Hello,

We sell drives under our own label to builders of spit roasters, dough mixers, workshop doors and small conveyors. We want a 12 V DC worm gear motor, 10,000 a year, for a factory price of about 60 euros.

The ratings are 120 W from the motor at 1800 rpm, 50:1, so 36 rpm and 19 N m at the output, in both directions and all day, in rooms from 5 to 40 °C. A jammed spit or a full mixer needs 30 N m for 10 seconds. When switched off it should hold the load where it stopped; nothing hangs over people. Our machines supply 12 V on two wires, with a reversing switch, a 15 A thermal breaker and a 25 A current limit. At full load it may take 168 W.

It slides onto our 18 mm driven shafts, which have a 6 mm key, and the motor stands upright below the shaft. Machines hold it either by a 60 mm spigot and four M6 screws on a 75 mm circle, on either side, or by M6 bolts at 60 x 70 mm. We stock other motors and gearboxes, so the two halves must part at our usual face: 90 mm square, 83 mm spigot, four M6 bolts on a 104 mm circle, 14 mm shaft with a 5 mm key.

Without its lead it must fit in 100 x 150 x 280 mm and weigh no more than 5.5 kg. It must not drip oil or need topping up. Parts of the motor that wear must come out from outside with a screwdriver.

The factory makes small motors and die-cast gearboxes. It has no thread grinder, and its foundry pours light alloy only.

Regards

The designer's answer:

**What the ratings ask**

120 W at 1800 rpm is 0.64 N m. Of the ideal 32 N m after 50:1, the output needs 19, so the gearing may lose about 40%. The 30 N m peak sizes the teeth; continuous running sizes the winding and the thrust bearing.

**Turning the corner at 50:1**

1. *One worm stage.* Planetary stages with a bevel pair would lose less, but they run backwards under load and would need a brake, and they have many more gears for 60 euros. A single worm turns the corner, reduces 50:1 and resists being driven back.

2. *One start, 50 teeth, module 1.25, 40 mm centres.* The wheel's pitch diameter is 62.5 mm and the worm's 17.5 mm. Two starts on 100 teeth would halve the module to 0.625. The lead angle is atan(1.25/17.5) = 4.1°. With a friction of 0.048, efficiency is tan 4.1°/tan 7.0° = 58%.

3. *Bronze on hardened steel.* The flanks rub at π x 17.5 mm x 30 rev/s = 1.65 m/s. The worm is 16MnCr5, carburised. With no thread grinder, its flanks are lapped and polished; journals and bore are ground true to the thread. The foundry can't cast bronze onto a hub, so a phosphor-bronze rim is pressed on a knurled C45 hub, 0.09 mm tight, which also keeps the dear metal to the rim. I estimate flank pressures of 280 MPa at 19 N m and 380 at 34, against 425 allowed.

**Holding worm and wheel in place**

4. *Thrust at one end.* The wheel pushes the worm with 19/0.03125 = 608 N, or 1,090 N at 34 N m. A sealed 6203 at the top takes it both ways, between shoulders, two circlips and a shim. It stands above the oil, so it has its own grease. The 6005 at the motor end floats with 0.5 mm at each side. It is that large because the 14 mm motor shaft plugs into the worm there: the wall over the relief groove at the keyway's end is 12.5 - 9.7 = 2.8 mm.

5. *A hollow hub in two 6006 bearings.* The keyway's corners reach 12.2 mm from the axis. A 25 mm bearing would leave 0.3 mm of hub over them; a 30 mm one leaves 2.8 mm.

6. *One housing with a side cover.* A housing split through the shafts would put a joint across the bearing bores. One A380 casting has both worm bores and one wheel bearing machined into it, and the cover carries the other. The price is a knack in assembly: the worm goes in 3.3 mm off its axis to pass the throated wheel, and its bore is drawn out to allow that. At this volume pressure die casting pays for a die with four slides. Fins have 1.5° of draft, and faces that are machined have 0.5 mm of stock.

**Getting 120 W from two wires**

7. *Brushed, with ferrite magnets.* A brushless motor needs electronics that the price won't carry. Neodymium would shorten the motor, but there is room for ferrite: two 140° arcs, 6.35 mm thick.

8. *Winding.* Twelve coils of 10 turns in 1.3 mWb give 240 x 0.0013/2π = 0.0497 V s, of which I count on 0.049. At 1800 rpm that is 9.2 V; 14 A through 0.135 ohm hot takes 1.9 V, and brushes and lead 0.9 V. The sum is 12 V. Less friction, the torque is 0.65 N m.

9. *A steel tube as frame and flux path.* It is 78 mm outside with 5 mm behind the magnets, and half the flux puts it at about 1.7 T. A 4 mm wall would pass 2 T. Sawn drawn tube needs no die. The magnets are glued in a bored seat, on a ledge, and a spring holds them against two pins.

10. *Equal running both ways.* A 2 mm pin clocks tube and magnets to the rear shield, which holds the brushes.

11. *Brushes behind slotted caps.* Each carbon is 6.9 x 10.9 mm, so 14 A is 19 A/cm². It slides in a brass guide moulded into a phenolic holder, and comes out with its spring once the cap is unscrewed.

**Keeping the oil above the motor**

12. *Sealed for life.* The motor is underneath, so a 25 x 35 x 7 seal in the input flange stands between them. Two 30 x 40 x 7 seals close the output, O-rings the cover and flange. These, the end cap and the 6203's lips are of fluoro rubber: the cases can reach about 103 °C, and nitrile, which costs less, bears only 100. The plug is solid, since a vent could drip. The bath is 0.08 L of synthetic VG 320.

**Making**

- Housing, cover, input flange, both shields: A380, die-cast, machined, painted.
- Worm, hub, armature shaft: turned and ground.
- Rim: turned from cast bronze tube, hobbed.
- Laminations: progressive die, 110 locked into one pack.
- Magnet spring: blanked and formed from strip.
- End insulators: PBT-GF30, moulded; one part serves both ends.
- Liners and wedges of class F polyester laminate, label of polyester film: steel-rule die.
- Brush guides: sawn brass tube. Holders and caps: phenolic.
- Output bore caps: moulded LDPE.
- Bought: bearings, seals, O-rings, end cap, magnets, commutator, brushes, wire, lead clips, bushing, circlips, shims, wave washer, key, pins, oil plug, screws, bolts, nuts and washers.

**Assembly**

1. Press the lamination pack on the shaft; add insulators, liners and commutator; wind, wedge, varnish, balance; press on the bearings.
2. Press the pins into the tube; glue in the magnets; push in the spring.
3. Fit brush holders, bushing and lead to the rear shield. The lead's cores clip onto the guides, and the long one lies in two forked posts, clear of the commutator.
4. Add timing pin, wave washer, armature, tube and front shield; tighten two M5 tie screws between the magnets. Insert brushes and caps.
5. Put the wheel and hub in the housing and close the cover. Bring in the worm, then its bearings, shim, circlips and end cap.
6. Fit output seals and input flange; fill with oil.
7. Lower the reducer onto the keyed shaft. Two nuts lie under the housing, so nuts slide in from the side and the bolts are driven from below.
8. Add bore caps and label.

For service, four bolts part motor from reducer, and the brushes need only a screwdriver.

**Check against the brief**

- Size: met, 90 x 135 x 253 mm without the lead, of 100 x 150 x 280.
- Mass: met, 5.0 kg and under 0.1 kg of oil, of 5.5.
- Shaft, side faces, feet and motor face: met in nominal size (18; 60 on 75; 60 x 70; 83 on 104 mm). The 60 mm spigots and the keyways have only general tolerances, so their drawings need fits. The motor's flange and bolts stand out past the side faces and the front feet, so a machine's plate there must end 50 mm below the shaft, which the buyer has to confirm.
- 120 W, 1800 rpm, 168 W drawn: to be tested both ways. The sums give 0.65 N m x 188.5 rad/s = 122 W from 12 V x 14 A = 168 W.
- 36 rpm: to be tested with the motor's speed, as 1800/50.
- 19 N m: missed. 0.65 x 50 x 0.58 = 18.9, which has no margin, leaves out the drag of the reducer's seals and bearings, and hangs on the polish of the worm. So the worm must be slimmer and its lead steeper, by as much as the measured drag asks, and the housing redrawn with closer centres and the worm's bearings further apart; holding then needs more standing friction, and the worm's bending has to be worked out. The model below doesn't have this worm and housing, and can't be released without them.
- 30 N m for 10 s: missed from a standstill, to be tested while it turns. Turning, 25 A should give (0.049 x 25 - 0.04) x 50 x 0.58 = 34 N m. From a standstill, a friction high enough to hold the load lets less than half through, so less than (0.049 x 25 - 0.04) x 50 x 0.5 = 29.6 N m. May the machines' limit rise to 30 A for those 10 seconds? The gearing then needs only 30/((0.049 x 30 - 0.04) x 50) = 42%, but the breaker, lead clips, magnets, brushes and teeth have to be checked for it. The model is drawn for 25 A.
- All day at 40 °C: to be tested. I estimate 142 °C in the winding, of class F's 155. Standing free, the cases would reach about 103 °C, which the fluoro rubber bears but hands don't, so it needs a metal machine frame to draw heat off. A guard on the drive would cover its side faces and feet, so the machine's own must keep hands off. The label is printed with the hot-surface sign, and a sheet in the box must ask for the frame and the guard, whose effect on the cooling has to be tested; the buyer has yet to say whether the machines have both. The brief names no hours: at full load the 6203 is rated for about 10,000, and the brushes' wear has to be measured, as has the oil's drag at 5 °C.
- Holding when off: to be tested. It needs a standing friction above about 0.07, and more with the steeper worm, and vibration may let it creep. The running 0.048 is less, so a load being lowered may run on. Can the machines' switch close the motor on a resistor when off, to slow it until it grips? About 0.5 ohm keeps the current under 25 A; a plain short would pass more than the magnets may see. If not, it needs a brake. The worm is no safety brake.
- No drips or topping up: missed as drawn, by estimate. The solid plug lets an estimated 0.4 to 0.5 bar build up when hot, but a plain seal bears only about 0.35 at 1800 rpm, and one seal guards the motor. It must be a pressure type, or the housing hold more air, and that has to be tested.
- Worn parts out from outside: met for the brushes, which wear first; missed for the bearings and the commutator, which need the motor opened. Must these come out too, and the motor be redrawn for it?
- 10,000 a year: the dies and tools suit it.
- 60 euros: not costed. Ferrite, drawn tube, lapped flanks, a small bronze rim and stock bearings serve it.

The motor has no thermal cut-out and relies on the machine's breaker. Whether that trips in time just above 15 A has to be worked out; if not, the winding needs a cut-out. Its magnets rely on the 25 A limit, above all when stalled in the cold.

design.py (build123d, millimetres) builds the pieces and their assembly, and ends with product, the parts list, where each made piece names the folder of its shop programs. Its other words: bodies: what moves as one, the first standing still; joins: how the copies of a body hold; joints: a tree, each at 0 in the pose drawn; loose: taken away before the rest moves; couples: gears, screws, belts and cables; cables: drawn only; order: each copy with the way it comes from, and how far; show: about six seconds of the product at work; in_place: wound, tied or threaded where it sits; yearly: how many are made in a year; spec: the ratings, loads, sizes and flows of such a product; drives: what moves each axis; tolerances: datums, sizes and fits that matter, by piece. Part 1 of 3:

FILE: design.py
"""12 V, 120 W brushed motor on a size 40 worm reducer, 50:1, with a hollow output."""
import functools
import math

from build123d import *


UP = (Align.CENTER, Align.CENTER, Align.MIN)
DOWN = (Align.CENTER, Align.CENTER, Align.MAX)
SIDES = (-1, 1)
FLIP = Rot(180, 0, 0)

# ---- Die castings and fits
STOCK = 0.5  # on cast faces that are machined
DRAFT, POCKET_DRAFT = 1.5, 3
GATE_T = 2.5  # the web across a bore through which a casting is filled; it is bored out
LEAD_IN = 0.5
SLIP = 0.04  # off the diameter of a spigot
TIGHT = 0.09  # on the diameter of the bronze rim's knurled seat, so that it grips when hot; a third of it in the commutator's phenolic
K6 = 0.012  # on the diameter of a bearing's journal
CLEAR = {5: 5.5, 6: 6.6}  # clearance holes
DRILL_POINT = math.tan(math.radians(20))  # of a 140 degree drill, per radius
TAP_RUN_OUT = 1.6  # pitches that are drilled under a blind thread
PITCH = {4: 0.7, 5: 0.8, 6: 1, 10: 1, 14: 1}
CORD, CORD_GROOVE_W, CORD_GROOVE_T = 2, 2.6, 1.6  # O-rings and their grooves: squeezed 20%
CORD_RAMP, CORD_RAMP_ANGLE = 2, 20  # the lead-in of a bore that takes an O-ring; its mouth is 0.7 wider than the ring
CORD_MOUTH = CORD_RAMP * math.tan(math.radians(CORD_RAMP_ANGLE))

# ---- Ball bearings and shaft seals: bore, outside, width
REAR_BEARING, FRONT_BEARING = (10, 30, 9), (15, 35, 11)  # 6200, 6202
INPUT_BEARING, THRUST_BEARING, OUTPUT_BEARING = (25, 47, 12), (17, 40, 12), (30, 55, 13)  # 6005, 6203-2RS, 6006
INPUT_SEAL, OUTPUT_SEAL = (25, 35, 7), (30, 40, 7)
SHIM_T, END_PLAY, RING_CORNER = 0.3, 0.1, 0.4
SHIM_BORES, SHIM_UNDER = (28, 45), 0.25  # DIN 988; their outside is made this much under the bore

# ---- Motor; heights are taken from its rear face
BARREL_D, TUBE_WALL = 78, 5
REAR_H, TUBE_L, FRONT_H = 32, 78, 20
FRONT_Z = REAR_H + TUBE_L
MOTOR_FACE = FRONT_Z + FRONT_H
REGISTER_D, REGISTER_L, REGISTER_PLAY, SHIELD_INSIDE_R = 73, 3, 0.1, 34.5  # the shields' spigots in the tube
SQUARE, SQUARE_R, MOTOR_PLATE_T = 90, 7, 6  # 90 frame motor face: four M6 on a 104 circle, spigot 83
BOLT_CIRCLE, PILOT_D, PILOT_H = 104, 83, 2
SHIELD_WALL, LIP_T, LIP_D = 3, 2.5, 24
TIE_R, TIE_L, TIE_SEAT, TIE_TAP, TIE_BOSS_R, TIE_BOSS_AT = 30.5, 110, 6, 11, 5.2, 31  # two M5 between the magnets
PIN_D, PIN_L, PIN_ANGLE, PIN_NOTCH_D = 2, 8, 45, 2.5  # clocks the magnets to the brushes, so that both ways run alike
WAVE_SEAT, WAVE_H = 2.5, 1.5
REAR_BEARING_Z = WAVE_SEAT + WAVE_H
REAR_BOSS_Z = REAR_BEARING_Z + REAR_BEARING[2]
FRONT_BEARING_Z = MOTOR_FACE - FRONT_BEARING[2]
MAGNET_SEAT, MAGNET_LEDGE_D, GLUE = BARREL_D / 2 - TUBE_WALL, 66.5, 0.05  # the magnets lie in a bored seat and stand on its ledge
MAGNET_Z, MAGNET_L, MAGNET_ARC, MAGNET_EDGE = 40, 66, 140, 0.3
AIR_GAP = 0.6  # magnet 0.1, seat and glue 0.07, registers 0.1 and run-out 0.05 leave 0.28 of it
STOP_PIN_D, STOP_PIN_L, STOP_PIN_SUNK = 3, 8, 0.3  # the magnets' edges lie against two pins under the label
BOW_T, BOW_W, BOW_R, BOW_SLOPE, BOW_FOOT, BOW_FREE = 0.3, 30, 1.5, 22, 1.5, 18  # the spring between their other edges is 18 degrees flatter when free, and presses with 80 N
LABEL_W, LABEL_H, LABEL_T, LABEL_R, LABEL_Z, LABEL_ANGLE = 48, 30, 0.2, 1.5, 73, -98
LABEL_INSIDE = BARREL_D / 2 + 0.02

# ---- Armature: 12 coils of 10 turns in 1.3 mWb give 0.049 V s and, hot, 0.135 ohm; less 0.9 V in brushes and lead, 12 V and 14 A give 1800 rpm and 0.65 N m
CORE_D, CORE_BORE, CORE_GRIP, LAMINATION_T, LAMINATIONS = 54, 16, 0.09, 0.5, 110  # the knurl stands over the punched bore by more than that bore varies
STACK_Z, STACK_L = 48, LAMINATIONS * LAMINATION_T
STACK_TOP = STACK_Z + STACK_L
SLOTS, TOOTH_W, SLOT_ROOT, SLOT_TOP, SLOT_MOUTH, SLOT_CORNER = 12, 3.5, 12.7, 25.2, 2.6, (0.6, 2)  # 20 wires of 1.33 over the enamel fill 53% of a lined slot
PEG_R, PEG_D, PEG_H = 12, 2, 0.3  # four half-sheared pegs lock each lamination to the next
INSULATOR_D, INSULATOR_BORE, INSULATOR_T, COLLAR_D, COLLAR_DRAFT = 49, 19.5, 1.5, 22.2, 0.75
LINER_T, LINER_GAP, LINER_LEG, LINER_L = 0.25, 0.05, 10.4, 60
WEDGE_W, WEDGE_T, WEDGE_R = 8.2, 0.5, 1
END_TURN_H, END_TURN_R = 11, (COLLAR_D / 2, 24.3)
COLLAR_H = 13
COMMUTATOR_D, COMMUTATOR_BORE, COMMUTATOR_Z, COMMUTATOR_L, BAR_T, BAR_GAP = 32, 14, 14, 20, 3, 0.7
COMMUTATOR_NECK = 3  # it reaches into the rear insulator's collar
SHOULDER_D, DRIVE_D, DRIVE_L = 19, 14, 34
KEY_W, KEY_L, KEY_DEPTH, KEY_HUB_DEPTH, KEY_Z = 5, 16, 3, 2.3, MOTOR_FACE + 24  # DIN 6885

# ---- Brush gear and lead; the holder's sizes run outward from the motor's axis
BRUSH_Z, BRUSH_BOSS_D, BRUSH_FACE, BRUSH_PAD = 21, 21, 40, 29
HOLDER_D, HOLDER_RIM_D, HOLDER_RIM_T, HOLDER_FROM, HOLDER_FLAT = 18, 19, 1, 25, 8.2
HOLDER_PLAY, HOLDER_DRAFT = 0.25, 0.6
GUIDE_W, GUIDE_H, GUIDE_WALL, GUIDE_CORNER, GUIDE_FROM, GUIDE_TO = 9, 13, 1, 1.5, 17.5, 34
GUIDE_KEY_AT, GUIDE_KEY_W, GUIDE_KEY_T = 29.5, 3, 0.5  # a groove that the holder fills, against the cap's thrust
BRUSH_L, BRUSH_PLAY, BRUSH_PLATE_T, BRUSH_WIRE = 12, 0.1, 0.6, 0.4
PIGTAIL_D, PIGTAIL_COIL_D = 1.8, 3.5
TERMINAL_EAR, TERMINAL_EAR_T, CONTACT_SQUEEZE = 4, 0.4, 0.15  # the terminal's two ears and the lead's clips spring against the guide
CAP_THREAD, CAP_T, CAP_SLOT, CAP_ANGLE = 14, 6.6, (9, 1.4, 1.8), 25
CAP_NOSE_D, CAP_NOSE_L, HOLDER_TAP = 12.4, 2.6, 5.4  # the seated cap is 3.8 turns in, and the tap goes 1.6 further
SET_SCREW_R, SET_SCREW_L = 33, 10  # M4
LEAD_CLIP_AT, LEAD_CLIP_W, LEAD_CLIP_T, LEAD_CLIP_BARB, CRIMP_D, CRIMP_L = 22.5, 4, 0.4, 0.6, 3.3, 4.5
FORKS, FORK_T, FORK_SLOT, FORK_DEPTH = ((22.5, 90), (24.5, 45)), 4, 2.5, 4.7  # radius and angle of the posts that grip the long core
LEAD_D, WIRE_D, LEAD_Z, LEAD_ANGLE = 6, 2.3, 24, 135
BUSH_HOLE, BUSH_FLATS, BUSH_PANEL, BUSH_HEAD, BUSH_HEAD_FLATS, BUSH_HEAD_T, BUSH_TAIL = 11.1, 10, 2.4, 14.1, 12.4, 6, 9
BUSH_SEAT, BUSH_PLAY = 36.1, 0.5  # the head lies in a recess, which thins the wall to what the bushing grips

# ---- Input flange; heights are taken from the motor face
FLANGE_H, PLATE_T, CONE_R, NECK_R, NECK_Z, CONE_BLEND = 23, 9.5, 41.5, 32, 21, 1.5
FLANGE_SPIGOT_L, FLANGE_GROOVE, INPUT_SEAL_Z, INPUT_LIP_D = 6.5, CORD_RAMP, 19, 28
FLANGE_SCREW_R, FLANGE_SCREW_SEAT, FLANGE_SCREW_L, FLANGE_TAP, FLANGE_BOSS_R = 28, 13, 20, 11.5, 4.7  # M5
FLANGE_SCREW_ANGLES = (60, 120, 240, 300)
BOLT_L, WASHER_T, SPRING_WASHER_T = 30, 1.6, 1.6  # ISO 7089, DIN 127 B

CENTRES, MODULE, TEETH, PRESSURE_ANGLE, BACKLASH = 40, 1.25, 50, 20, 0.08
WHEEL_D, WHEEL_W, RIM_BORE = MODULE * TEETH, 15, 42
WORM_D, WORM_LEAD, THREAD_L = 2 * CENTRES - WHEEL_D, math.pi * MODULE, 30
LEAD_SLOPE = math.degrees(math.atan(MODULE / WORM_D))
WORM_TIP_D, WORM_ROOT_D = WORM_D + 2 * MODULE, WORM_D - 2.5 * MODULE
CROWN_D, CROWN_W, CROWN_EDGE, RIM_BOSS_D = WHEEL_D + 3 * MODULE, 9.5, 0.3, 52  # the flanks bear 280 MPa at 19 N m and 380 at 34, of the bronze's 425 (DIN 3996)
THROAT_R, HOB_R = WORM_D / 2 - MODULE, WORM_TIP_D / 2 + MODULE / 4
WORM_ASIDE = 3.3  # the worm goes in this far off its axis, past the wheel's throat, before its bearings
WORM_THINNED = 0.2  # off the thread's thickness, so that the hobbed wheel keeps backlash when it is pressed on and the centres are closest
WORM_GAP = WORM_LEAD / 2 + WORM_THINNED - 2.5 * MODULE * math.tan(math.radians(PRESSURE_ANGLE))  # at the root
WORM_ENDS, WORM_NECK_D, WORM_NECK_Z, WORM_COLLARS = (-59, 44), 14, 22, (29, 21)
INPUT_BEARING_Z, THRUST_BEARING_Z = -43, 28
WORM_KEYWAY_L, WORM_RELIEF_W, WORM_RELIEF_D, WORM_DRILL = 21, 4, 19.4, 13
SHAFT_CLIP_T, SHAFT_CLIP_GROOVE, BORE_CLIP_T, BORE_CLIP_GROOVE = 1, 16.2, 1.75, 42.5  # DIN 471 17, DIN 472 40
BORE_CLIP_Z = THRUST_BEARING_Z + THRUST_BEARING[2] + SHIM_T + END_PLAY

# ---- Output: bore 18 H7 with a DIN 6885 keyway; side faces with a 60 spigot and four M6 on a 75 circle
HUB_L, HUB_BORE, HUB_KEY_W, HUB_KEY_TO = 78, 18, 6, 11.8
HUB_SHOULDER, HUB_SHOULDER_D, HUB_COLLAR_D, HUB_COLLAR_W = 17.5, 36, 45, 3
SIDE_FACE, SPIGOT_D, SIDE_CIRCLE, SIDE_TAP = 36.5, 60, 75, 10
BEARING_SEAT = HUB_SHOULDER + OUTPUT_BEARING[2]
BORE_CAP_D, BORE_CAP_T, BORE_CAP_L, BORE_CAP_WALL = 25, 1.2, 14, 1
BORE_CAP_RIBS, BORE_CAP_RIB_R, BORE_CAP_GRIP = 6, 0.8, 0.2  # the ribs stand this far over the bore

# ---- Housing; its origin lies on the worm's axis, level with the output
BOX_W, BOX_H, FRONT, BACK, BOX_EDGE = 71, 100, -31.5, 90, 1.5
TOP = BOX_H / 2
OUTPUT_Z = MOTOR_FACE + FLANGE_H + TOP
RAIL_T, WEB_IN, WEB_OUT = 6.5, 21.5, 23
PAD_Z, PAD_Y, FRONT_STEP, TOP_STEP = 25, (-8, 62), 1.5, 1  # where the corner pads end, and how far they stand out
FLUTE_X, FLUTE_W, FLUTE_T, PAD_POCKET = 28.8, 8, 1, 4
WORM_HOLLOW = (-11, 15, -27, 27)  # between barrel and drum
FOOT_X, FOOT_Z, FOOT_Y, FOOT_D = 30, 35, (-15, 75), 7  # foot patterns 70 x 60 and 90 x 60
SHELVES, SHELF_FRONT, FIN_ROOT, FIN_TIP, FIN_T, FIN_PITCH, FIN_END_R = (36.3, 38.6, 45.3, 47.7), -30, -14, -29, 1.8, 8, 2.5
FINS = [(0, -5, 38), *[(s * n, a, b) for s in SIDES for n, a, b in ((1, -2.5, 38), (1, -38, -25.5), (2, 6, 38), (2, -38, -4))]]  # place, from, to
SIDE_RIBS = [(-1.2, 1.2, -29, -22.5, 24.8), (-1.2, 1.2, 19, 44.5, 25.5), (6, 8.4, 29.5, 44.5, 24.8)]  # on the barrel in each window: y and z from and to, and reach
DRUM_R, DRUM_FROM, DRUM_FIN, NAME_PAD = 37, 19, 44, (26, 53, 40.5)
CHAMBER_D, CHAMBER_END, FAR_FACE_R, FAR_BOSS_R = 67, 17, 39, 5.5
SEAT_POCKETS = [(-52, -11, -19.5), (11, 46, -19.5), (50, 66, -20.5)]  # under the cover: angles from the worm, and floor
WORM_BARREL = [(26.6, -TOP - STOCK), (27.2, -28.5), (24.5, -26), (20.5, -25), (17.3, -4), (17, 8), (17.8, 23), (24.1, 26), (23.4, TOP + STOCK)]
WORM_WAY = 1.6  # the barrel's hollow is drawn out so far from the wheel, to let the worm in
TOP_BOSSES, TOP_BOSS_R, TOP_BOSS_END, LOW_BOSS_END = [(0, -25.5), (-22, 14), (22, 14)], 4.4, 31.5, -33.5
PLUG_Z, PLUG_THREAD, PLUG_SEAT, PLUG_BOSS_D, PLUG_DEPTH, PLUG_WASHER_T = -18, 10, -26, 15, 14, 1
END_CAP_H = 7
SEAL_DIMPLES, SEAL_DIMPLE_R, SEAL_DIMPLE_D = 8, 18.3, 1

# ---- Side cover; heights are taken from its seat
COVER_SEAT, COVER_R, EAR_R, RELIEF_R = 26, 42.5, 45, 46
COVER_T, COVER_TOP, COVER_END = SIDE_FACE - COVER_SEAT, HUB_L / 2 - COVER_SEAT, HUB_SHOULDER - COVER_SEAT
COVER_SHOULDER = BEARING_SEAT + SHIM_T + END_PLAY - COVER_SEAT
COVER_SCREW_R, COVER_SCREW_SEAT, COVER_SCREW_L, COVER_SINK_D, COVER_TAP, COVER_GROOVE = 38, 4.2, 12, 10.5, 9.4, 2.6  # M6
SCALLOP_R, SCALLOP_AT, SCALLOP_ANGLE, SCALLOP_FLOOR = 18, 56, 24, 5
RING_POCKET, RING_POCKET_T, STAR_POCKET = (22.4, 27.4, 6, 39), 6, (32, 40, 11.5, 36)  # radii and angles


def polar(radius, angle):
    return radius * math.cos(math.radians(angle)), radius * math.sin(math.radians(angle))


BOLTS = [polar(BOLT_CIRCLE / 2, 45 + 90 * k) for k in range(4)]
TIES = [(0, s * TIE_R) for s in SIDES]
FLANGE_SCREWS = [polar(FLANGE_SCREW_R, a) for a in FLANGE_SCREW_ANGLES]
COVER_SCREWS = [polar(COVER_SCREW_R, 90 * k) for k in range(4)]
PEGS = [polar(PEG_R, 180 / SLOTS + 90 * k) for k in range(4)]
SIDE_HOLES = [polar(SIDE_CIRCLE / 2, 45 + 90 * k) for k in range(4)]


def half_section(points):
    """An outline of radii and heights, to revolve about z."""
    with BuildSketch(Plane.XZ) as section:
        Polygon(*points, align=None)
    return section.sketch


def turned(points):
    with BuildPart() as body:
        revolve(half_section(points), axis=Axis.Z)
    return body.part


def inside(contour):
    """The room that a boring tool clears along this contour."""
    return turned([(0, contour[0][1]), *contour, (0, contour[-1][1])])


def outside(contour, way):
    """The room that a turning tool clears along this contour, which starts at the end that points along way."""
    (r, z), clear = contour[0], contour[0][1] + 2 * way
    return turned([(r, clear), *contour, (SQUARE, contour[-1][1]), (SQUARE, clear)])


def drawn_out(contour, by):
    """The room inside this contour, stretched toward -y."""
    section = half_section([(0, contour[0][1]), *contour, (0, contour[-1][1])])
    with BuildPart() as room:
        half = revolve(section, axis=Axis.Z, revolution_arc=180)
        add(Pos(0, -by, 0) * Rot(0, 0, 180) * half)
        extrude(half_section([*contour, *[(-r, z) for r, z in contour[::-1]]]), by, dir=(0, -1, 0))
    return room.part


def drafted(sketch, axis, start, end, angle=DRAFT, nose=0, ends=0):
    """The sketch drawn along an axis from start to end, narrowing by the draft, with its far edges rounded; a fin also has its two ends rounded.
    The sketch's own x and y are the two other axes, in the order x, y, z."""
    with BuildPart() as body:
        extrude(sketch, abs(end - start), dir=(0, 0, 1))
        draft(body.faces().sort_by(Axis.Z)[1:-1], Plane.XY, angle)
        if ends:
            fillet(body.edges().group_by(Axis.Z)[-1].sort_by(SortBy.LENGTH)[:2], ends)
            fillet([edge for side in body.faces().sort_by(SortBy.AREA)[-2:] for edge in side.edges().sort_by(Axis.Z)[1:]], nose)
        elif nose:
            fillet(body.edges().group_by(Axis.Z)[-1], nose)
    plane, way = {"x": (Plane.YZ, 1), "y": (Plane.XZ, -1), "z": (Plane.XY, 1)}[axis]
    return plane.offset(way * start) * (body.part if way * (end - start) > 0 else body.part.mirror(Plane.XY))


def patch(u0, u1, v0, v1, corner=0):
    with BuildSketch() as sketch:
        with Locations(((u0 + u1) / 2, (v0 + v1) / 2)):
            Rectangle(abs(u1 - u0), abs(v1 - v0))
        if corner:
            fillet(sketch.vertices(), corner)
    return sketch.sketch


def disc(radius, at=(0, 0)):
    with BuildSketch() as sketch:
        with Locations(at):
            Circle(radius)
    return sketch.sketch


def sector(r0, r1, a0, a1, less=None):
    with BuildSketch() as sketch:
        Circle(r1)
        Circle(r0, mode=Mode.SUBTRACT)
        Polygon((0, 0), polar(2 * r1, a0), polar(2 * r1, a1), align=None, mode=Mode.INTERSECT)
        if less:
            add(less, mode=Mode.SUBTRACT)
        fillet(sketch.vertices(), 0.9)
    return sketch.sketch


def blind_hole(thread, depth):
    """A tapped hole from z = 0 down, with the tap drill's run-out and point under it."""
    core, floor = (thread - PITCH[thread]) / 2, -depth - TAP_RUN_OUT * PITCH[thread]
    return turned([(0, 0), (thread / 2, 0), (thread / 2, -depth), (core, -depth), (core, floor), (0, floor - core * DRILL_POINT)])


def core_pin(thread, at, axis, start, end):
    """The cast lead of a hole, a little under its tap drill."""
    return drafted(disc((thread - PITCH[thread]) / 2 - 0.2, at), axis, start, end, 2)


def side_plane(x, way):
    """A plane across the output's axis, with its origin on that axis."""
    return Plane(origin=(x, CENTRES, 0), x_dir=(0, 1, 0), z_dir=(way, 0, 0))


# ======== Reducer ========
ON_OUTPUT = Pos(0, CENTRES, 0)


def ears(reach):
    with BuildSketch() as ear:
        Polygon((30, -8.5), (reach - 4.5, -8.5), (reach, -3.5), (reach, 3.5), (reach - 4.5, 8.5), (30, 8.5), align=None)
        fillet(ear.vertices(), 3)
    return [ear.sketch.rotate(Axis.Z, 90 * k) for k in range(4)]


def ring_pockets():
    """The eight pockets in a side face's spigot ring, from z = 0 down."""
    pocket = drafted(sector(*RING_POCKET), "z", STOCK, -RING_POCKET_T, POCKET_DRAFT)
    return [pocket.rotate(Axis.Z, 45 * k) for k in range(8)]


def housing_frame():
    """The block with its corner pads, the rails between them, and the flutes and pockets in both."""
    top, front, back = TOP + STOCK, FRONT - STOCK, BACK + STOCK
    end, side, edge = FRONT_STEP + STOCK, TOP_STEP + STOCK, BOX_EDGE + 2 * STOCK
    upper = [(front + end, PAD_Z - FRONT_STEP), (front, PAD_Z + STOCK), (front, top - edge), (front + edge, top), (PAD_Y[0] - STOCK, top), (PAD_Y[0] + TOP_STEP, top - side),
             (PAD_Y[1] - TOP_STEP, top - side), (PAD_Y[1] + STOCK, top), (back - edge, top), (back, top - edge), (back, PAD_Z + STOCK), (back - end, PAD_Z - FRONT_STEP)]
    left, right = FLUTE_X - FLUTE_W / 2, FLUTE_X + FLUTE_W / 2
    with BuildSketch() as pocket:
        add(patch(left, right, FOOT_Z, TOP - PAD_POCKET))
        add(disc(FOOT_D, (FOOT_X, FOOT_Z - 1.8)), mode=Mode.SUBTRACT)
        fillet(pocket.vertices(), 0.6)
    corner = [drafted(pocket.sketch, "y", front, FRONT + PAD_POCKET, POCKET_DRAFT), drafted(pocket.sketch, "y", back, BACK - PAD_POCKET, POCKET_DRAFT),
              drafted(patch(left, right, FRONT + 5.5, FOOT_Y[0] - 5, 1), "z", top, TOP - 3, 5), drafted(patch(left, right, FOOT_Y[1] + 5, BACK - 5.5, 1), "z", top, TOP - 3, 5),
              drafted(patch(left, right, DRUM_FROM + 2, PAD_Y[1] - 2, 2), "z", TOP - TOP_STEP, TOP - TOP_STEP - FLUTE_T, 30)]
    side_cuts = corner + [cut.mirror(Plane.XY) for cut in corner]
    side_cuts += [drafted(patch(left, right, FRONT_STEP + 0.1 - PAD_Z, PAD_Z - FRONT_STEP - 0.1, 0.8), "y", y, y + way * FLUTE_T, 30) for y, way in ((FRONT + FRONT_STEP, 1), (BACK - FRONT_STEP, -1))]
    with BuildPart() as frame:
        with BuildSketch(Plane.YZ):
            Polygon(*[(y, -z) for y, z in upper], *upper[::-1], align=None)
        extrude(amount=BOX_W / 2, both=True)
        chamfer(frame.edges().group_by(Axis.X)[0] + frame.edges().group_by(Axis.X)[-1], 1)
        add(side_cuts + [cut.mirror(Plane.YZ) for cut in side_cuts], mode=Mode.SUBTRACT)
    return frame.part


def drum_fins():
    """Three fins round the wheel's drum, thinner toward their edges; on top they run out in the name pad."""
    reach, front, back = 58, DRUM_FROM - 2, CENTRES + DRUM_FIN
    root = FIN_T / 2 + reach * math.tan(math.radians(DRAFT))
    with BuildPart() as fin:
        with BuildSketch(Plane.YZ) as outline:
            Polygon((front, -DRUM_FIN), (back, -DRUM_FIN), (back, DRUM_FIN), (NAME_PAD[1] + 3, DRUM_FIN), (NAME_PAD[1] - 7, DRUM_FIN - 7), (front, 0), align=None)
            fillet(outline.vertices().group_by(Axis.X)[-1], 14)
        extrude(amount=FIN_PITCH / 2, both=True)
        add(side_plane(0, 1) * turned([(0, -root), (reach, -FIN_T / 2), (reach, FIN_T / 2), (0, root)]), mode=Mode.INTERSECT)
    return [Pos(n * FIN_PITCH, 0, 0) * fin.part for n in (-1, 0, 1)]


def upright_boss(at, radius, z0, z1, inward):
    """A round boss along the worm, filled in toward the barrel so that it leaves the die; its inner end is rounded."""
    with BuildPart() as boss:
        with BuildSketch(Plane.XY.offset(min(z0, z1))):
            with BuildLine():
                foot, far = polar(radius, 90 + POCKET_DRAFT), (11, radius + 11 * math.tan(math.radians(POCKET_DRAFT)))
                ThreePointArc(foot, (-radius, 0), (foot[0], -foot[1]))
                Polyline(foot, far, (far[0], -far[1]), (foot[0], -foot[1]))
            make_face()
        extrude(amount=abs(z1 - z0))
        fillet(boss.edges().group_by(Axis.Z)[-1 if z1 > z0 else 0], 1.5)
    return Location(at, inward) * boss.part


@functools.cache
def housing_outside():
    """The housing as cast, before its cores are drawn."""
    top, front, back, inner = TOP + STOCK, FRONT - STOCK, BACK + STOCK, TOP - RAIL_T
    channel = patch(-WEB_IN, WEB_IN, -BOX_H, BOX_H)
    with BuildPart() as housing:
        add(housing_frame())
        # the windows in the side frames, sunk further beside the worm, and the relief that the cover's ears lie in
        for s in SIDES:
            add(drafted(patch(FRONT + RAIL_T + STOCK, BACK - RAIL_T, -inner, inner, 2), "x", s * BOX_W / 2, s * WEB_OUT, 2, 1), mode=Mode.SUBTRACT)
            with BuildSketch(mode=Mode.PRIVATE) as hollow:
                add(patch(*WORM_HOLLOW))
                for outline in [disc(COVER_R + 0.5)] if s < 0 else [disc(FAR_FACE_R + 0.5), *[disc(FAR_BOSS_R + 0.5, at) for at in SIDE_HOLES]]:
                    add(Pos(CENTRES, 0) * outline, mode=Mode.SUBTRACT)
                fillet(hollow.vertices(), 1.5)
            add(drafted(hollow.sketch, "x", s * WEB_OUT, s * 10, POCKET_DRAFT), mode=Mode.SUBTRACT)
        add(drafted(disc(RELIEF_R - STOCK, (CENTRES, 0)), "x", -BOX_W / 2, -COVER_SEAT - STOCK, 2), mode=Mode.SUBTRACT)
        # the channel between the frames: shallow round the worm's ends, down to the drum behind them
        for s in SIDES:
            add(drafted(channel, "z", s * top, s * SHELVES[3]), mode=Mode.SUBTRACT)
            add(drafted(patch(-WEB_IN, WEB_IN, DRUM_FROM, BOX_H), "z", s * top, 0), mode=Mode.SUBTRACT)
        add(drafted(channel, "y", back, CENTRES), mode=Mode.SUBTRACT)
        # the worm side: a finned bay between two pairs of shelves
        add(drafted(channel, "y", front, SHELF_FRONT), mode=Mode.SUBTRACT)
        bay = WEB_IN - (SHELF_FRONT - front) * math.tan(math.radians(DRAFT))
        add([drafted(patch(-bay, bay, z0, z1), "y", SHELF_FRONT, FIN_ROOT) for z0, z1 in ((-SHELVES[0], SHELVES[0]), SHELVES[1:3], (-SHELVES[1], -SHELVES[2]))], mode=Mode.SUBTRACT)
        add(inside(WORM_BARREL))
        root = FIN_T / 2 + (FIN_ROOT + 1 - FIN_TIP) * math.tan(math.radians(DRAFT))
        add([drafted(patch(n * FIN_PITCH - root, n * FIN_PITCH + root, z0, z1), "y", FIN_ROOT + 1, FIN_TIP, nose=0.6, ends=FIN_END_R) for n, z0, z1 in FINS])
        add(drafted(patch(-3, 3, -SHELVES[0] - 1.5, -27.5), "y", FIN_ROOT, FIN_TIP, nose=0.6))
        add(drafted(disc(PLUG_BOSS_D / 2 + 0.4, (0, PLUG_Z)), "y", FIN_ROOT, PLUG_SEAT - STOCK, 2))
        # bosses for the input flange, and dimpled ones round the end cap
        add([upright_boss((x, y), TOP_BOSS_R, top, TOP_BOSS_END, 180 * (x > 0) if x else 90) for x, y in TOP_BOSSES])
        for s in SIDES:
            x, y = FLANGE_SCREWS[0]
            add(upright_boss((s * x, -y), FLANGE_BOSS_R, -top, LOW_BOSS_END, 90))
            add(drafted(patch(s * x / 2, s * (WEB_IN + 1), DRUM_FROM - 2, y + FLANGE_BOSS_R + 0.5, 2), "z", -28, -top))
            add(upright_boss((s * FLANGE_SCREW_R, 0), FLANGE_BOSS_R, -top, LOW_BOSS_END, 180 * (s > 0)))
            add([drafted(patch(*outline), "x", s * 16, s * reach, nose=0.7) for *outline, reach in SIDE_RIBS])
        # the wheel's drum, with fins, name pad and the bosses of the cover screws
        with Locations(side_plane(0, 1)):
            Cylinder(DRUM_R, 2 * WEB_OUT - 1)
        add(drum_fins())
        with BuildPart(mode=Mode.PRIVATE) as pad:
            add(drafted(patch(-NAME_PAD[0] / 2, NAME_PAD[0] / 2, DRUM_FROM - 2, NAME_PAD[1], 2), "z", 28, NAME_PAD[2], nose=0.8))
            with Locations(side_plane(0, 1)):
                Cylinder(NAME_PAD[2] + 0.3, BOX_W, mode=Mode.INTERSECT)
        add(pad.part)
        boss = drafted(patch(-WEB_OUT + 0.5, -11.5, -5.5, 5.5), "y", DRUM_R - 2, COVER_SCREW_R + 5, nose=2)
        add([ON_OUTPUT * Rot(angle, 0, 0) * boss for angle in (-90, 0, 90)])
        # the cover's seat and lugs
        add(ON_OUTPUT * drafted(disc(COVER_R), "x", 1 - WEB_OUT, -COVER_SEAT - STOCK))
        add([ON_OUTPUT * drafted(ear, "x", -15 if k == 2 else 1 - WEB_OUT, -COVER_SEAT - STOCK) for k, ear in enumerate(ears(EAR_R + 0.5))])
        # the far side's face, cast in one with the housing
        add([ON_OUTPUT * drafted(outline, "x", WEB_OUT - 1, SIDE_FACE + STOCK) for outline in (disc(FAR_FACE_R), *[disc(FAR_BOSS_R, at) for at in SIDE_HOLES])])
        add(ON_OUTPUT * drafted(disc(SPIGOT_D / 2 + STOCK), "x", SIDE_FACE, HUB_L / 2 + STOCK))
        add([side_plane(HUB_L / 2, 1) * pocket for pocket in ring_pockets()], mode=Mode.SUBTRACT)
    return housing.part


def housing_cores():
    """The steel that forms the hollows, by the way that it draws: the wheel's chamber, the far seal's bore, the worm's bore from below and above, the pins of the holes and the pockets."""
    chamber, bearing, seal = (d / 2 - 0.4 for d in (CHAMBER_D, OUTPUT_BEARING[1], OUTPUT_SEAL[1]))
    low, high, top, web = INPUT_BEARING[1] / 2 - 0.4, THRUST_BEARING[1] / 2 - 0.4, TOP + STOCK, SIDE_FACE - GATE_T
    floor, shoulder, meet, waist = INPUT_BEARING_Z + INPUT_BEARING[2], THRUST_BEARING_Z + STOCK, 8, 12.6
    pocket = drafted(sector(31.2, FAR_FACE_R - 3, 2.5, 35), "x", SIDE_FACE + STOCK, WEB_IN, POCKET_DRAFT)
    wheel = [(chamber, -COVER_SEAT - STOCK), (chamber - 0.8, CHAMBER_END - STOCK), (bearing, CHAMBER_END - STOCK), (bearing - 0.4, BEARING_SEAT - STOCK), (seal, BEARING_SEAT - STOCK), (seal - 0.2, web)]
    return {
        "-X": [side_plane(0, 1) * inside(wheel), *[ON_OUTPUT * core_pin(6, at, "x", -COVER_SEAT - STOCK, COVER_TAP - COVER_SEAT) for at in COVER_SCREWS],
               *[ON_OUTPUT * drafted(sector(35.8, 40, 180 + a0, 180 + a1), "x", -COVER_SEAT - STOCK, x, POCKET_DRAFT) for a0, a1, x in SEAT_POCKETS]],
        "+X": [side_plane(0, 1) * inside([(seal - 0.2, SIDE_FACE), (seal, HUB_L / 2 + STOCK)]),
               *[ON_OUTPUT * core_pin(6, (y, z), "x", SIDE_FACE + STOCK, WEB_OUT if y > 0 else CHAMBER_END + 3) for y, z in SIDE_HOLES],
               *[ON_OUTPUT * Rot(90 * k, 0, 0) * cut for k in range(4) for cut in (pocket, pocket.mirror(Plane.XY))]],
        "-Z": [inside([(low, -top), (low - 0.5, floor)]) + drawn_out([(17.2, floor), (16.5, floor + 4), (13, -8), (waist, meet)], WORM_WAY),
               *[core_pin(5, (x, y), "z", -top, LOW_BOSS_END if y > 0 else FLANGE_TAP - TOP - 1) for x, y in (*FLANGE_SCREWS, (-FLANGE_SCREW_R, 0), (FLANGE_SCREW_R, 0))]],
        "+Z": [drawn_out([(waist, meet), (13.2, shoulder - 2)], WORM_WAY) + inside([(15.2, shoulder - 2), (16.8, shoulder - 1.5), (17, shoulder), (high - 0.5, shoulder), (high, top)]),
               *[drafted(disc(2.4, at), "z", top, TOP - 13, 3, 0.8) for at in TOP_BOSSES]],
        "-Y": [core_pin(PLUG_THREAD, (0, PLUG_Z), "y", PLUG_SEAT - STOCK, FIN_ROOT - 5.5)],
    }


WHEEL_BORE = [(CHAMBER_D / 2 + CORD_MOUTH, -COVER_SEAT), (CHAMBER_D / 2, CORD_RAMP - COVER_SEAT), (CHAMBER_D / 2, CHAMBER_END), (OUTPUT_BEARING[1] / 2 + LEAD_IN, CHAMBER_END),
              (OUTPUT_BEARING[1] / 2, CHAMBER_END + LEAD_IN), (OUTPUT_BEARING[1] / 2, BEARING_SEAT), (OUTPUT_SEAL[1] / 2, BEARING_SEAT),
              (OUTPUT_SEAL[1] / 2, HUB_L / 2 - LEAD_IN), (OUTPUT_SEAL[1] / 2 + LEAD_IN, HUB_L / 2)]
INPUT_FLOOR = INPUT_BEARING_Z + INPUT_BEARING[2] + STOCK  # the lower bearing floats
INPUT_BORE = [(INPUT_BEARING[1] / 2 + CORD_MOUTH, -TOP), (INPUT_BEARING[1] / 2, CORD_RAMP - TOP), (INPUT_BEARING[1] / 2, INPUT_FLOOR)]
BORE_CLIP_SLOT = (BORE_CLIP_Z - END_PLAY, BORE_CLIP_Z + BORE_CLIP_T)
THRUST_BORE = [(THRUST_BEARING[1] / 2, THRUST_BEARING_Z), (THRUST_BEARING[1] / 2, BORE_CLIP_SLOT[0]), (BORE_CLIP_GROOVE / 2, BORE_CLIP_SLOT[0]), (BORE_CLIP_GROOVE / 2, BORE_CLIP_SLOT[1]),
               (THRUST_BEARING[1] / 2, BORE_CLIP_SLOT[1]), (THRUST_BEARING[1] / 2, TOP - LEAD_IN), (THRUST_BEARING[1] / 2 + LEAD_IN, TOP)]


def make_housing():
    through = RAIL_T + 1.5
    with BuildPart() as housing:
        add(housing_outside())
        add([core for cores in housing_cores().values() for core in cores], mode=Mode.SUBTRACT)
        # feet, side face and the cover's seat
        with Locations((0, (FRONT + BACK) / 2, 0)):
            Box(HUB_L, BACK - FRONT, BOX_H, mode=Mode.INTERSECT)
        add(side_plane(0, 1) * outside([(SPIGOT_D / 2 - LEAD_IN, HUB_L / 2), (SPIGOT_D / 2, HUB_L / 2 - LEAD_IN), (SPIGOT_D / 2, SIDE_FACE)], 1), mode=Mode.SUBTRACT)
        with Locations(side_plane(-COVER_SEAT, -1)):
            Cylinder(RELIEF_R, BOX_W / 2, align=UP, mode=Mode.SUBTRACT)
        # bores
        add([side_plane(0, 1) * inside(WHEEL_BORE), inside(INPUT_BORE), inside(THRUST_BORE)], mode=Mode.SUBTRACT)
        # tapped holes
        add([side_plane(-COVER_SEAT, -1) * Pos(at) * blind_hole(6, COVER_TAP) for at in COVER_SCREWS], mode=Mode.SUBTRACT)
        add([side_plane(SIDE_FACE, 1) * Pos(at) * blind_hole(6, SIDE_TAP) for at in SIDE_HOLES], mode=Mode.SUBTRACT)
        add([Pos(*at, -TOP) * FLIP * blind_hole(5, FLANGE_TAP) for at in FLANGE_SCREWS], mode=Mode.SUBTRACT)
        with Locations(Plane(origin=(0, PLUG_SEAT, PLUG_Z), z_dir=(0, -1, 0))):
            Cylinder(PLUG_BOSS_D / 2 + 0.5, 2 * STOCK, align=UP, mode=Mode.SUBTRACT)
            Cylinder(PLUG_THREAD / 2, PLUG_DEPTH, align=DOWN, mode=Mode.SUBTRACT)
        # holes in the feet beside the worm, open slots in the far ones
        for face, holes, slots in ((Plane.XZ.offset(-FRONT - through), (-FOOT_Z, FOOT_Z), ()), (Plane.XZ.offset(-BACK), (), (-FOOT_Z, FOOT_Z)),
                                   (Plane.XY.offset(TOP - through), FOOT_Y[:1], FOOT_Y[1:]), (Plane.XY.offset(-TOP), FOOT_Y[:1], FOOT_Y[1:])):
            with BuildSketch(face):
                for at in [(s * FOOT_X, v) for s in SIDES for v in holes]:
                    with Locations(at):
                        Circle(FOOT_D / 2)
                for at in [(s * (FOOT_X + FOOT_D), v) for s in SIDES for v in slots]:
                    with Locations(at):
                        SlotCenterToCenter(2 * FOOT_D, FOOT_D)
            extrude(amount=through, mode=Mode.SUBTRACT)
    return housing.part


def side_cover_casting():
    face, bearing, seal, web = COVER_T + STOCK, OUTPUT_BEARING[1] / 2 - 0.4, OUTPUT_SEAL[1] / 2 - 0.4, COVER_T - GATE_T
    with BuildPart() as cover:
        for outline in (disc(COVER_R), *ears(EAR_R)):
            add(drafted(outline, "z", -STOCK, face))
        add(drafted(disc(SPIGOT_D / 2 + STOCK), "z", COVER_T, COVER_TOP + STOCK))
        add(drafted(disc(CHAMBER_D / 2 + 0.6), "z", -STOCK, COVER_END - STOCK))
        add([Pos(0, 0, COVER_TOP) * pocket for pocket in ring_pockets()], mode=Mode.SUBTRACT)
        scallop = drafted(disc(SCALLOP_R, polar(SCALLOP_AT, SCALLOP_ANGLE)), "z", face, SCALLOP_FLOOR, POCKET_DRAFT, 0.8)
        pocket = drafted(sector(*STAR_POCKET, less=disc(SCALLOP_R + 2.2, polar(SCALLOP_AT, SCALLOP_ANGLE))), "z", face, 3, POCKET_DRAFT)
        for cut in (scallop, pocket):
            with PolarLocations(0, 4):
                add([cut, cut.mirror(Plane.XZ)], mode=Mode.SUBTRACT)
        add([drafted(disc(COVER_SINK_D / 2 - 0.4, at), "z", face, COVER_SCREW_SEAT + STOCK, POCKET_DRAFT) for at in COVER_SCREWS], mode=Mode.SUBTRACT)
        add([core_pin(6, at, "z", face, 1) for at in SIDE_HOLES], mode=Mode.SUBTRACT)
        add(inside([(bearing, COVER_END - STOCK), (bearing - 0.4, COVER_SHOULDER - STOCK), (seal, COVER_SHOULDER - STOCK), (seal - 0.2, web)]), mode=Mode.SUBTRACT)
        add(inside([(seal - 0.2, COVER_T), (seal, COVER_TOP + STOCK)]), mode=Mode.SUBTRACT)
    return cover.part


def cord_groove(spigot_d, z):
    """The room for an O-ring on a spigot, from z up."""
    r = spigot_d / 2
    return turned([(r - CORD_GROOVE_T, z), (r + 1, z), (r + 1, z + CORD_GROOVE_W), (r - CORD_GROOVE_T, z + CORD_GROOVE_W)])


COVER_FACE = [(OUTPUT_SEAL[1] / 2 - 1, COVER_TOP), (SPIGOT_D / 2 - LEAD_IN, COVER_TOP), (SPIGOT_D / 2, COVER_TOP - LEAD_IN), (SPIGOT_D / 2, COVER_T), (EAR_R + 1, COVER_T)]
COVER_SPIGOT = [(OUTPUT_BEARING[1] / 2 - 1, COVER_END), ((CHAMBER_D - SLIP) / 2 - LEAD_IN, COVER_END), ((CHAMBER_D - SLIP) / 2, COVER_END + 1), ((CHAMBER_D - SLIP) / 2, 0), (EAR_R + 1, 0)]
COVER_BORE = [(OUTPUT_BEARING[1] / 2 + LEAD_IN, COVER_END), (OUTPUT_BEARING[1] / 2, COVER_END + LEAD_IN), (OUTPUT_BEARING[1] / 2, COVER_SHOULDER), (OUTPUT_SEAL[1] / 2, COVER_SHOULDER), (OUTPUT_SEAL[1] / 2, COVER_TOP)]
COVER_MOUTH = [(OUTPUT_SEAL[1] / 2 + LEAD_IN, COVER_TOP), (OUTPUT_SEAL[1] / 2 - 0.2, COVER_TOP - LEAD_IN - 0.2)]


def make_side_cover():
    with BuildPart() as cover:
        add(side_cover_casting())
        add([outside(COVER_FACE, 1), outside(COVER_SPIGOT, -1), inside(COVER_BORE), inside(COVER_MOUTH), cord_groove(CHAMBER_D, -COVER_GROOVE - CORD_GROOVE_W)], mode=Mode.SUBTRACT)
        with Locations(*[(x, y, COVER_T) for x, y in COVER_SCREWS]):
            CounterBoreHole(CLEAR[6] / 2, COVER_SINK_D / 2, COVER_T - COVER_SCREW_SEAT, COVER_T)
        with Locations(*[(x, y, COVER_T) for x, y in SIDE_HOLES]):
            Hole(3, COVER_T)
    return cover.part


def motor_square():
    with BuildSketch() as square:
        RectangleRounded(SQUARE, SQUARE, SQUARE_R)
    return square.sketch


def input_flange_casting():
    face, seal, recess = FLANGE_H + STOCK, INPUT_SEAL[1] / 2 - 0.4, PILOT_D / 2 - STOCK
    with BuildPart() as flange:
        add(drafted(motor_square(), "z", -STOCK, PLATE_T, nose=0.6))
        revolve(half_section([(0, PLATE_T), (CONE_R, PLATE_T), (NECK_R, NECK_Z), (NECK_R - 0.2, face), (0, face)]), axis=Axis.Z)
        fillet(flange.edges().filter_by(GeomType.CIRCLE).filter_by(lambda e: math.isclose(e.radius, CONE_R)), CONE_BLEND)
        add(drafted(disc(INPUT_BEARING[1] / 2 + 0.6), "z", face, face + FLANGE_SPIGOT_L))
        # the bell's inside
        add(inside([(recess, -STOCK), (recess - 0.2, PILOT_H), (38.5, PILOT_H), (38.2, 7.5), (28.5, INPUT_SEAL_Z)]), mode=Mode.SUBTRACT)
        add(drafted(disc(seal + 4), "z", INPUT_SEAL_Z + STOCK, INPUT_SEAL_Z - GATE_T, 10))
        with BuildSketch(mode=Mode.PRIVATE) as corners:
            Rectangle(SQUARE - 6, SQUARE - 6)
            Circle(PILOT_D / 2 + 2.5, mode=Mode.SUBTRACT)
            with PolarLocations(BOLT_CIRCLE / 2, 4, 45):
                Rectangle(SQUARE / 2, 11, mode=Mode.SUBTRACT)
            fillet(corners.vertices(), 1.4)
        add([drafted(pocket, "z", -STOCK, PLATE_T - 3, POCKET_DRAFT) for pocket in corners.faces()], mode=Mode.SUBTRACT)
        add([drafted(disc(CLEAR[6] / 2 - 0.3, at), "z", -STOCK, PLATE_T - 1.5, 2) for at in BOLTS], mode=Mode.SUBTRACT)
        add(inside([(seal - 0.3, INPUT_SEAL_Z + STOCK), (seal, face + FLANGE_SPIGOT_L)]), mode=Mode.SUBTRACT)
        for at in FLANGE_SCREWS:
            add(drafted(disc(FLANGE_BOSS_R, at), "z", INPUT_SEAL_Z + STOCK, FLANGE_SCREW_SEAT))
            add([drafted(disc(FLANGE_BOSS_R + 0.6, at), "z", PILOT_H, FLANGE_SCREW_SEAT, 2), core_pin(6, at, "z", face, FLANGE_SCREW_SEAT + 1.5)], mode=Mode.SUBTRACT)
    return flange.part


FLANGE_END, FLANGE_SPIGOT_R = FLANGE_H + FLANGE_SPIGOT_L, (INPUT_BEARING[1] - SLIP) / 2
FLANGE_FACE = [(PILOT_D / 2 - 2, 0), (BOLT_CIRCLE / 2 + 10, 0)]
FLANGE_RECESS = [(PILOT_D / 2 + LEAD_IN, 0), (PILOT_D / 2, LEAD_IN), (PILOT_D / 2, PILOT_H + STOCK), (PILOT_D / 2 - 4, PILOT_H + STOCK)]
FLANGE_SPIGOT = [(INPUT_SEAL[1] / 2 - 1, FLANGE_END), (FLANGE_SPIGOT_R - LEAD_IN, FLANGE_END), (FLANGE_SPIGOT_R, FLANGE_END - LEAD_IN), (FLANGE_SPIGOT_R, FLANGE_H), (NECK_R + 1, FLANGE_H)]
FLANGE_BORE = [(INPUT_SEAL[1] / 2 + LEAD_IN, FLANGE_END), (INPUT_SEAL[1] / 2, FLANGE_END - 1), (INPUT_SEAL[1] / 2, INPUT_SEAL_Z), (INPUT_LIP_D / 2, INPUT_SEAL_Z), (INPUT_LIP_D / 2, INPUT_SEAL_Z - GATE_T - 1)]


def make_input_flange():
    with BuildPart() as flange:
        add(input_flange_casting())
        add([outside(FLANGE_FACE, -1), inside(FLANGE_RECESS), outside(FLANGE_SPIGOT, 1), inside(FLANGE_BORE), cord_groove(INPUT_BEARING[1], FLANGE_H + FLANGE_GROOVE)], mode=Mode.SUBTRACT)
        with Locations(*BOLTS):
            Hole(CLEAR[6] / 2)
        with Locations(*FLANGE_SCREWS):
            Hole(CLEAR[5] / 2)
    return flange.part


def stepped(steps):
    """A shaft's contour from rows of (diameter, from, to, chamfer at from, chamfer at to)."""
    points = []
    for d, z0, z1, c0, c1 in steps:
        r = d / 2
        points += [(r - c0, z0), (r, z0 + c0)] if c0 else [(r, z0)]
        points += [(r, z1 - c1), (r - c1, z1)] if c1 else [(r, z1)]
    return [p for k, p in enumerate(points) if not k or math.dist(p, points[k - 1]) > 1e-6]


WORM_SHOULDER = INPUT_BEARING_Z + INPUT_BEARING[2]

WORM_CONTOUR = stepped([
    (INPUT_BEARING[0] + K6, WORM_ENDS[0], WORM_SHOULDER, 1, 0), (WORM_COLLARS[0], WORM_SHOULDER, WORM_SHOULDER + 5, 0.3, 1), (WORM_TIP_D, WORM_SHOULDER + 5, -WORM_NECK_Z, 0, 0),
    (WORM_NECK_D, -WORM_NECK_Z, -THREAD_L / 2, 0, 0), (WORM_TIP_D, -THREAD_L / 2, THREAD_L / 2, 0, 0), (WORM_NECK_D, THREAD_L / 2, WORM_NECK_Z, 0, 0),
    (WORM_COLLARS[1], WORM_NECK_Z, THRUST_BEARING_Z, 0, 0.3), (THRUST_BEARING[0] + K6, THRUST_BEARING_Z, WORM_ENDS[1], 0, 0.8)])
SHAFT_CLIP_SLOT = (THRUST_BEARING_Z + THRUST_BEARING[2], THRUST_BEARING_Z + THRUST_BEARING[2] + SHAFT_CLIP_T + END_PLAY)
WORM_RELIEF_Z = WORM_ENDS[0] + WORM_KEYWAY_L
WORM_FLOOR = WORM_RELIEF_Z + WORM_RELIEF_W + 0.5
WORM_POINT = WORM_FLOOR + WORM_DRILL / 2 * DRILL_POINT
WORM_SOCKET = [(DRIVE_D / 2 + LEAD_IN, WORM_ENDS[0]), (DRIVE_D / 2, WORM_ENDS[0] + LEAD_IN), (DRIVE_D / 2, WORM_RELIEF_Z), (WORM_RELIEF_D / 2, WORM_RELIEF_Z),
               (WORM_RELIEF_D / 2, WORM_RELIEF_Z + WORM_RELIEF_W), (WORM_DRILL / 2, WORM_RELIEF_Z + WORM_RELIEF_W), (WORM_DRILL / 2, WORM_FLOOR), (0, WORM_POINT)]


def make_worm_shaft():
    """The hardened flanks are lapped and polished to Ra 0.4, where a maker with a thread grinder would grind them"""
    depth = WORM_TIP_D / 2 + 0.2 - WORM_ROOT_D / 2
    flare = depth * math.tan(math.radians(PRESSURE_ANGLE))
    turns = math.ceil(THREAD_L / 2 / WORM_LEAD) + 1
    with BuildPart() as groove:
        with BuildLine():
            Helix(WORM_LEAD, WORM_LEAD, WORM_D / 2)
        with BuildSketch(Plane.XZ):
            Polygon((WORM_ROOT_D / 2, WORM_GAP / 2), (WORM_ROOT_D / 2, -WORM_GAP / 2), (WORM_ROOT_D / 2 + depth, -WORM_GAP / 2 - flare), (WORM_ROOT_D / 2 + depth, WORM_GAP / 2 + flare), align=None)
        sweep(is_frenet=True)
    with BuildPart() as worm:
        add(inside(WORM_CONTOUR))
        for k in range(-turns, turns):
            add(Pos(0, 0, k * WORM_LEAD) * Rot(0, 0, 90) * groove.part, mode=Mode.SUBTRACT)
        add(turned([(0, WORM_ENDS[0]), *WORM_SOCKET]), mode=Mode.SUBTRACT)
        add(turned([(SHAFT_CLIP_GROOVE / 2, SHAFT_CLIP_SLOT[0]), (WORM_D, SHAFT_CLIP_SLOT[0]), (WORM_D, SHAFT_CLIP_SLOT[1]), (SHAFT_CLIP_GROOVE / 2, SHAFT_CLIP_SLOT[1])]), mode=Mode.SUBTRACT)
        with Locations((0, 0, WORM_ENDS[0])):
            Box(DRIVE_D / 2 + KEY_HUB_DEPTH, KEY_W, WORM_KEYWAY_L, align=(Align.MIN, Align.CENTER, Align.MIN), mode=Mode.SUBTRACT)
    return worm.part


RIM_SIDE = [(RIM_BOSS_D / 2, WHEEL_W / 2), ((RIM_BOSS_D + WHEEL_W - CROWN_W) / 2, CROWN_W / 2), (CROWN_D / 2 - CROWN_EDGE, CROWN_W / 2), (CROWN_D / 2, CROWN_W / 2 - CROWN_EDGE)]
RIM_INSIDE = [(RIM_BORE / 2 + LEAD_IN, -WHEEL_W / 2), (RIM_BORE / 2, LEAD_IN - WHEEL_W / 2), (RIM_BORE / 2, WHEEL_W / 2 - LEAD_IN), (RIM_BORE / 2 + LEAD_IN, WHEEL_W / 2)]


def gap_root(z):
    """The radius down to which the hob cuts, at that height above the wheel's middle."""
    return CENTRES - math.sqrt(HOB_R**2 - z**2)


def gap_flank(radius, z, side):
    """The angle from a tooth gap's middle to its flank: as far as the hob's thread sweeps while it rolls on the pitch circle."""
    pitch_r, angles = WHEEL_D / 2, []
    for r in (HOB_R - k * MODULE / 20 for k in range(60)):
        reach = CENTRES - math.sqrt(r**2 - z**2)
        if reach <= radius:
            flank = (WORM_LEAD / 2 + BACKLASH) / 2 - (r - WORM_D / 2) * math.tan(math.radians(PRESSURE_ANGLE))
            lead, run = MODULE / 2 * math.asin(z / r), math.sqrt(radius**2 - reach**2)
            angles.append((flank + side * lead) / pitch_r + abs(math.atan2(run, reach) - run / pitch_r))
    return side * math.degrees(max(angles))


def make_worm_wheel():
    """The throated teeth wrap the worm and touch it along a line; the rim is pressed on its hub where a foundry would cast it on"""
    with BuildPart() as gap:
        for z in (k * (CROWN_W / 2 + 0.2) / 3 for k in range(-3, 4)):
            radii = [gap_root(z) + (CROWN_D / 2 + 0.2 - gap_root(z)) * (k / 4) ** 1.5 for k in range(5)]
            with BuildSketch(Plane.XY.offset(z)):
                with BuildLine():
                    left, right = (Spline(*[polar(r, gap_flank(r, z, s)) for r in radii]) for s in SIDES)
                    Line(left @ 0, right @ 0)
                    Line(left @ 1, right @ 1)
                make_face()
        loft()
    with BuildPart() as wheel:
        revolve(half_section([*[(r, -z) for r, z in RIM_SIDE], *RIM_SIDE[::-1], *RIM_INSIDE[::-1]]), axis=Axis.Z)
        Torus(CENTRES, THROAT_R, mode=Mode.SUBTRACT)
        with PolarLocations(0, TEETH, 180 / TEETH):
            add(gap.part, mode=Mode.SUBTRACT)
    return wheel.part


HUB_CONTOUR = stepped([
    (OUTPUT_BEARING[0] + K6, -HUB_L / 2, -HUB_SHOULDER, 0.8, 0), (HUB_SHOULDER_D, -HUB_SHOULDER, -WHEEL_W / 2, 0.3, 0), (RIM_BORE + TIGHT, -WHEEL_W / 2, WHEEL_W / 2, 0.8, 0),
    (HUB_COLLAR_D, WHEEL_W / 2, WHEEL_W / 2 + HUB_COLLAR_W, 0, 0.5), (HUB_SHOULDER_D, WHEEL_W / 2 + HUB_COLLAR_W, HUB_SHOULDER, 0, 0.3), (OUTPUT_BEARING[0] + K6, HUB_SHOULDER, HUB_L / 2, 0, 0.8)])
HUB_INSIDE = [(HUB_BORE / 2 + LEAD_IN, -HUB_L / 2), (HUB_BORE / 2, LEAD_IN - HUB_L / 2), (HUB_BORE / 2, HUB_L / 2 - LEAD_IN), (HUB_BORE / 2 + LEAD_IN, HUB_L / 2)]


def make_output_hub():
    with BuildPart() as hub:
        revolve(half_section([*HUB_CONTOUR, *HUB_INSIDE[::-1]]), axis=Axis.Z)
        Box(HUB_KEY_TO, HUB_KEY_W, HUB_L, align=(Align.MIN, Align.CENTER, Align.CENTER), mode=Mode.SUBTRACT)
    return hub.part


def make_bore_cap():
    """A ribbed taper plug that keeps dirt out of the bore until the shaft goes in; a fold in its wall lies in the keyway."""
    with BuildSketch() as plug:
        Circle(HUB_BORE / 2 - 0.03)
        Polygon((HUB_BORE / 2 - 1.5, -2.9), (HUB_BORE / 2 + 2, 0), (HUB_BORE / 2 - 1.5, 2.9), align=None)
        fillet(plug.vertices(), 1.4)
    with BuildSketch() as hollow:
        Circle(HUB_BORE / 2 - BORE_CAP_WALL)
        Polygon((HUB_BORE / 2 - 2.5, -2.6), (HUB_BORE / 2 + 0.6, 0), (HUB_BORE / 2 - 2.5, 2.6), align=None)
        fillet(hollow.vertices(), 0.6)
    with BuildPart() as cap:
        add(drafted(disc(BORE_CAP_D / 2), "z", 0, BORE_CAP_T, POCKET_DRAFT, 0.4))
        add(drafted(plug.sketch, "z", 0, -BORE_CAP_L, 0.6, 0.8))
        rib = drafted(disc(BORE_CAP_RIB_R), "z", 0, 2 - BORE_CAP_L, 0.6, 0.5)
        with PolarLocations(HUB_BORE / 2 + BORE_CAP_GRIP - BORE_CAP_RIB_R, BORE_CAP_RIBS, 180 / BORE_CAP_RIBS):
            add(rib)
        add(drafted(hollow.sketch, "z", BORE_CAP_T, BORE_CAP_WALL - BORE_CAP_L, 0.6, 0.4), mode=Mode.SUBTRACT)
    return cap.part


# ======== Motor ========
SPIGOT_R = (REGISTER_D - REGISTER_PLAY) / 2


def front_shield_casting():
    """Heights are taken from the tube's end."""
    barrel, seat, ceiling, bearing_z = BARREL_D / 2, FRONT_BEARING[1] / 2, FRONT_H - SHIELD_WALL - STOCK, FRONT_BEARING_Z - FRONT_Z
    with BuildPart() as shield:
        add(drafted(motor_square(), "z", FRONT_H + STOCK, FRONT_H - MOTOR_PLATE_T, nose=0.8))
        revolve(half_section([(0, -REGISTER_L), (SPIGOT_R + 0.4, -REGISTER_L), (SPIGOT_R + 0.5, -STOCK), (barrel, -STOCK), (barrel + 0.3, FRONT_H - MOTOR_PLATE_T - 1), (barrel + 1.3, FRONT_H - MOTOR_PLATE_T),
                              (PILOT_D / 2 + STOCK, FRONT_H), (PILOT_D / 2 + 0.4, FRONT_H + PILOT_H + STOCK), (0, FRONT_H + PILOT_H + STOCK)]), axis=Axis.Z)
        # the web between spigot and bearing boss, and the hollow under it
        revolve(half_section([(seat + 3.5, FRONT_H + LIP_T), (seat + 4, FRONT_H), (PILOT_D / 2 - 4, FRONT_H), (PILOT_D / 2 - 3.5, FRONT_H + LIP_T)]), axis=Axis.Z, mode=Mode.SUBTRACT)
        add(inside([(SHIELD_INSIDE_R, -REGISTER_L), (SHIELD_INSIDE_R - 0.5, ceiling - 1.5), (SHIELD_INSIDE_R - 2, ceiling)]), mode=Mode.SUBTRACT)
        add(drafted(disc(seat + 3.8), "z", ceiling, bearing_z - STOCK, 2))
        for k in range(4):
            add(drafted(patch(seat + 1, SHIELD_INSIDE_R + 1, -1.5, 1.5), "z", ceiling + 1, ceiling - 6, POCKET_DRAFT).rotate(Axis.Z, 45 + 90 * k))
        add([drafted(disc(TIE_BOSS_R, (0, s * TIE_BOSS_AT)), "z", ceiling + 1, -REGISTER_L, 2) for s in SIDES])
        add([core_pin(5, at, "z", -REGISTER_L, TIE_TAP - REGISTER_L) for at in TIES], mode=Mode.SUBTRACT)
        add(inside([(seat - 0.4, bearing_z - STOCK), (seat - 0.8, FRONT_H - STOCK)]), mode=Mode.SUBTRACT)
    return shield.part


FRONT_FACE = [(LIP_D / 2 - 1, FRONT_H + PILOT_H), ((PILOT_D - SLIP) / 2 - LEAD_IN, FRONT_H + PILOT_H), ((PILOT_D - SLIP) / 2, FRONT_H + PILOT_H - LEAD_IN), ((PILOT_D - SLIP) / 2, FRONT_H), (BOLT_CIRCLE / 2 + 10, FRONT_H)]
FRONT_SPIGOT = [(SPIGOT_R - LEAD_IN, -REGISTER_L), (SPIGOT_R, LEAD_IN - REGISTER_L), (SPIGOT_R, 0), (BARREL_D / 2 + 1, 0)]
FRONT_BORE = [(FRONT_BEARING[1] / 2 + 2 * LEAD_IN, FRONT_BEARING_Z - FRONT_Z - STOCK), (FRONT_BEARING[1] / 2, FRONT_BEARING_Z - FRONT_Z + LEAD_IN), (FRONT_BEARING[1] / 2, FRONT_H), (LIP_D / 2, FRONT_H), (LIP_D / 2, FRONT_H + LIP_T)]


def make_front_shield():
    with BuildPart() as shield:
        add(front_shield_casting())
        add([outside(FRONT_FACE, 1), outside(FRONT_SPIGOT, -1), inside(FRONT_BORE)], mode=Mode.SUBTRACT)
        with Locations(*BOLTS):
            Hole(CLEAR[6] / 2)
        add([Pos(*at, -REGISTER_L) * FLIP * blind_hole(5, TIE_TAP) for at in TIES], mode=Mode.SUBTRACT)
    return shield.part
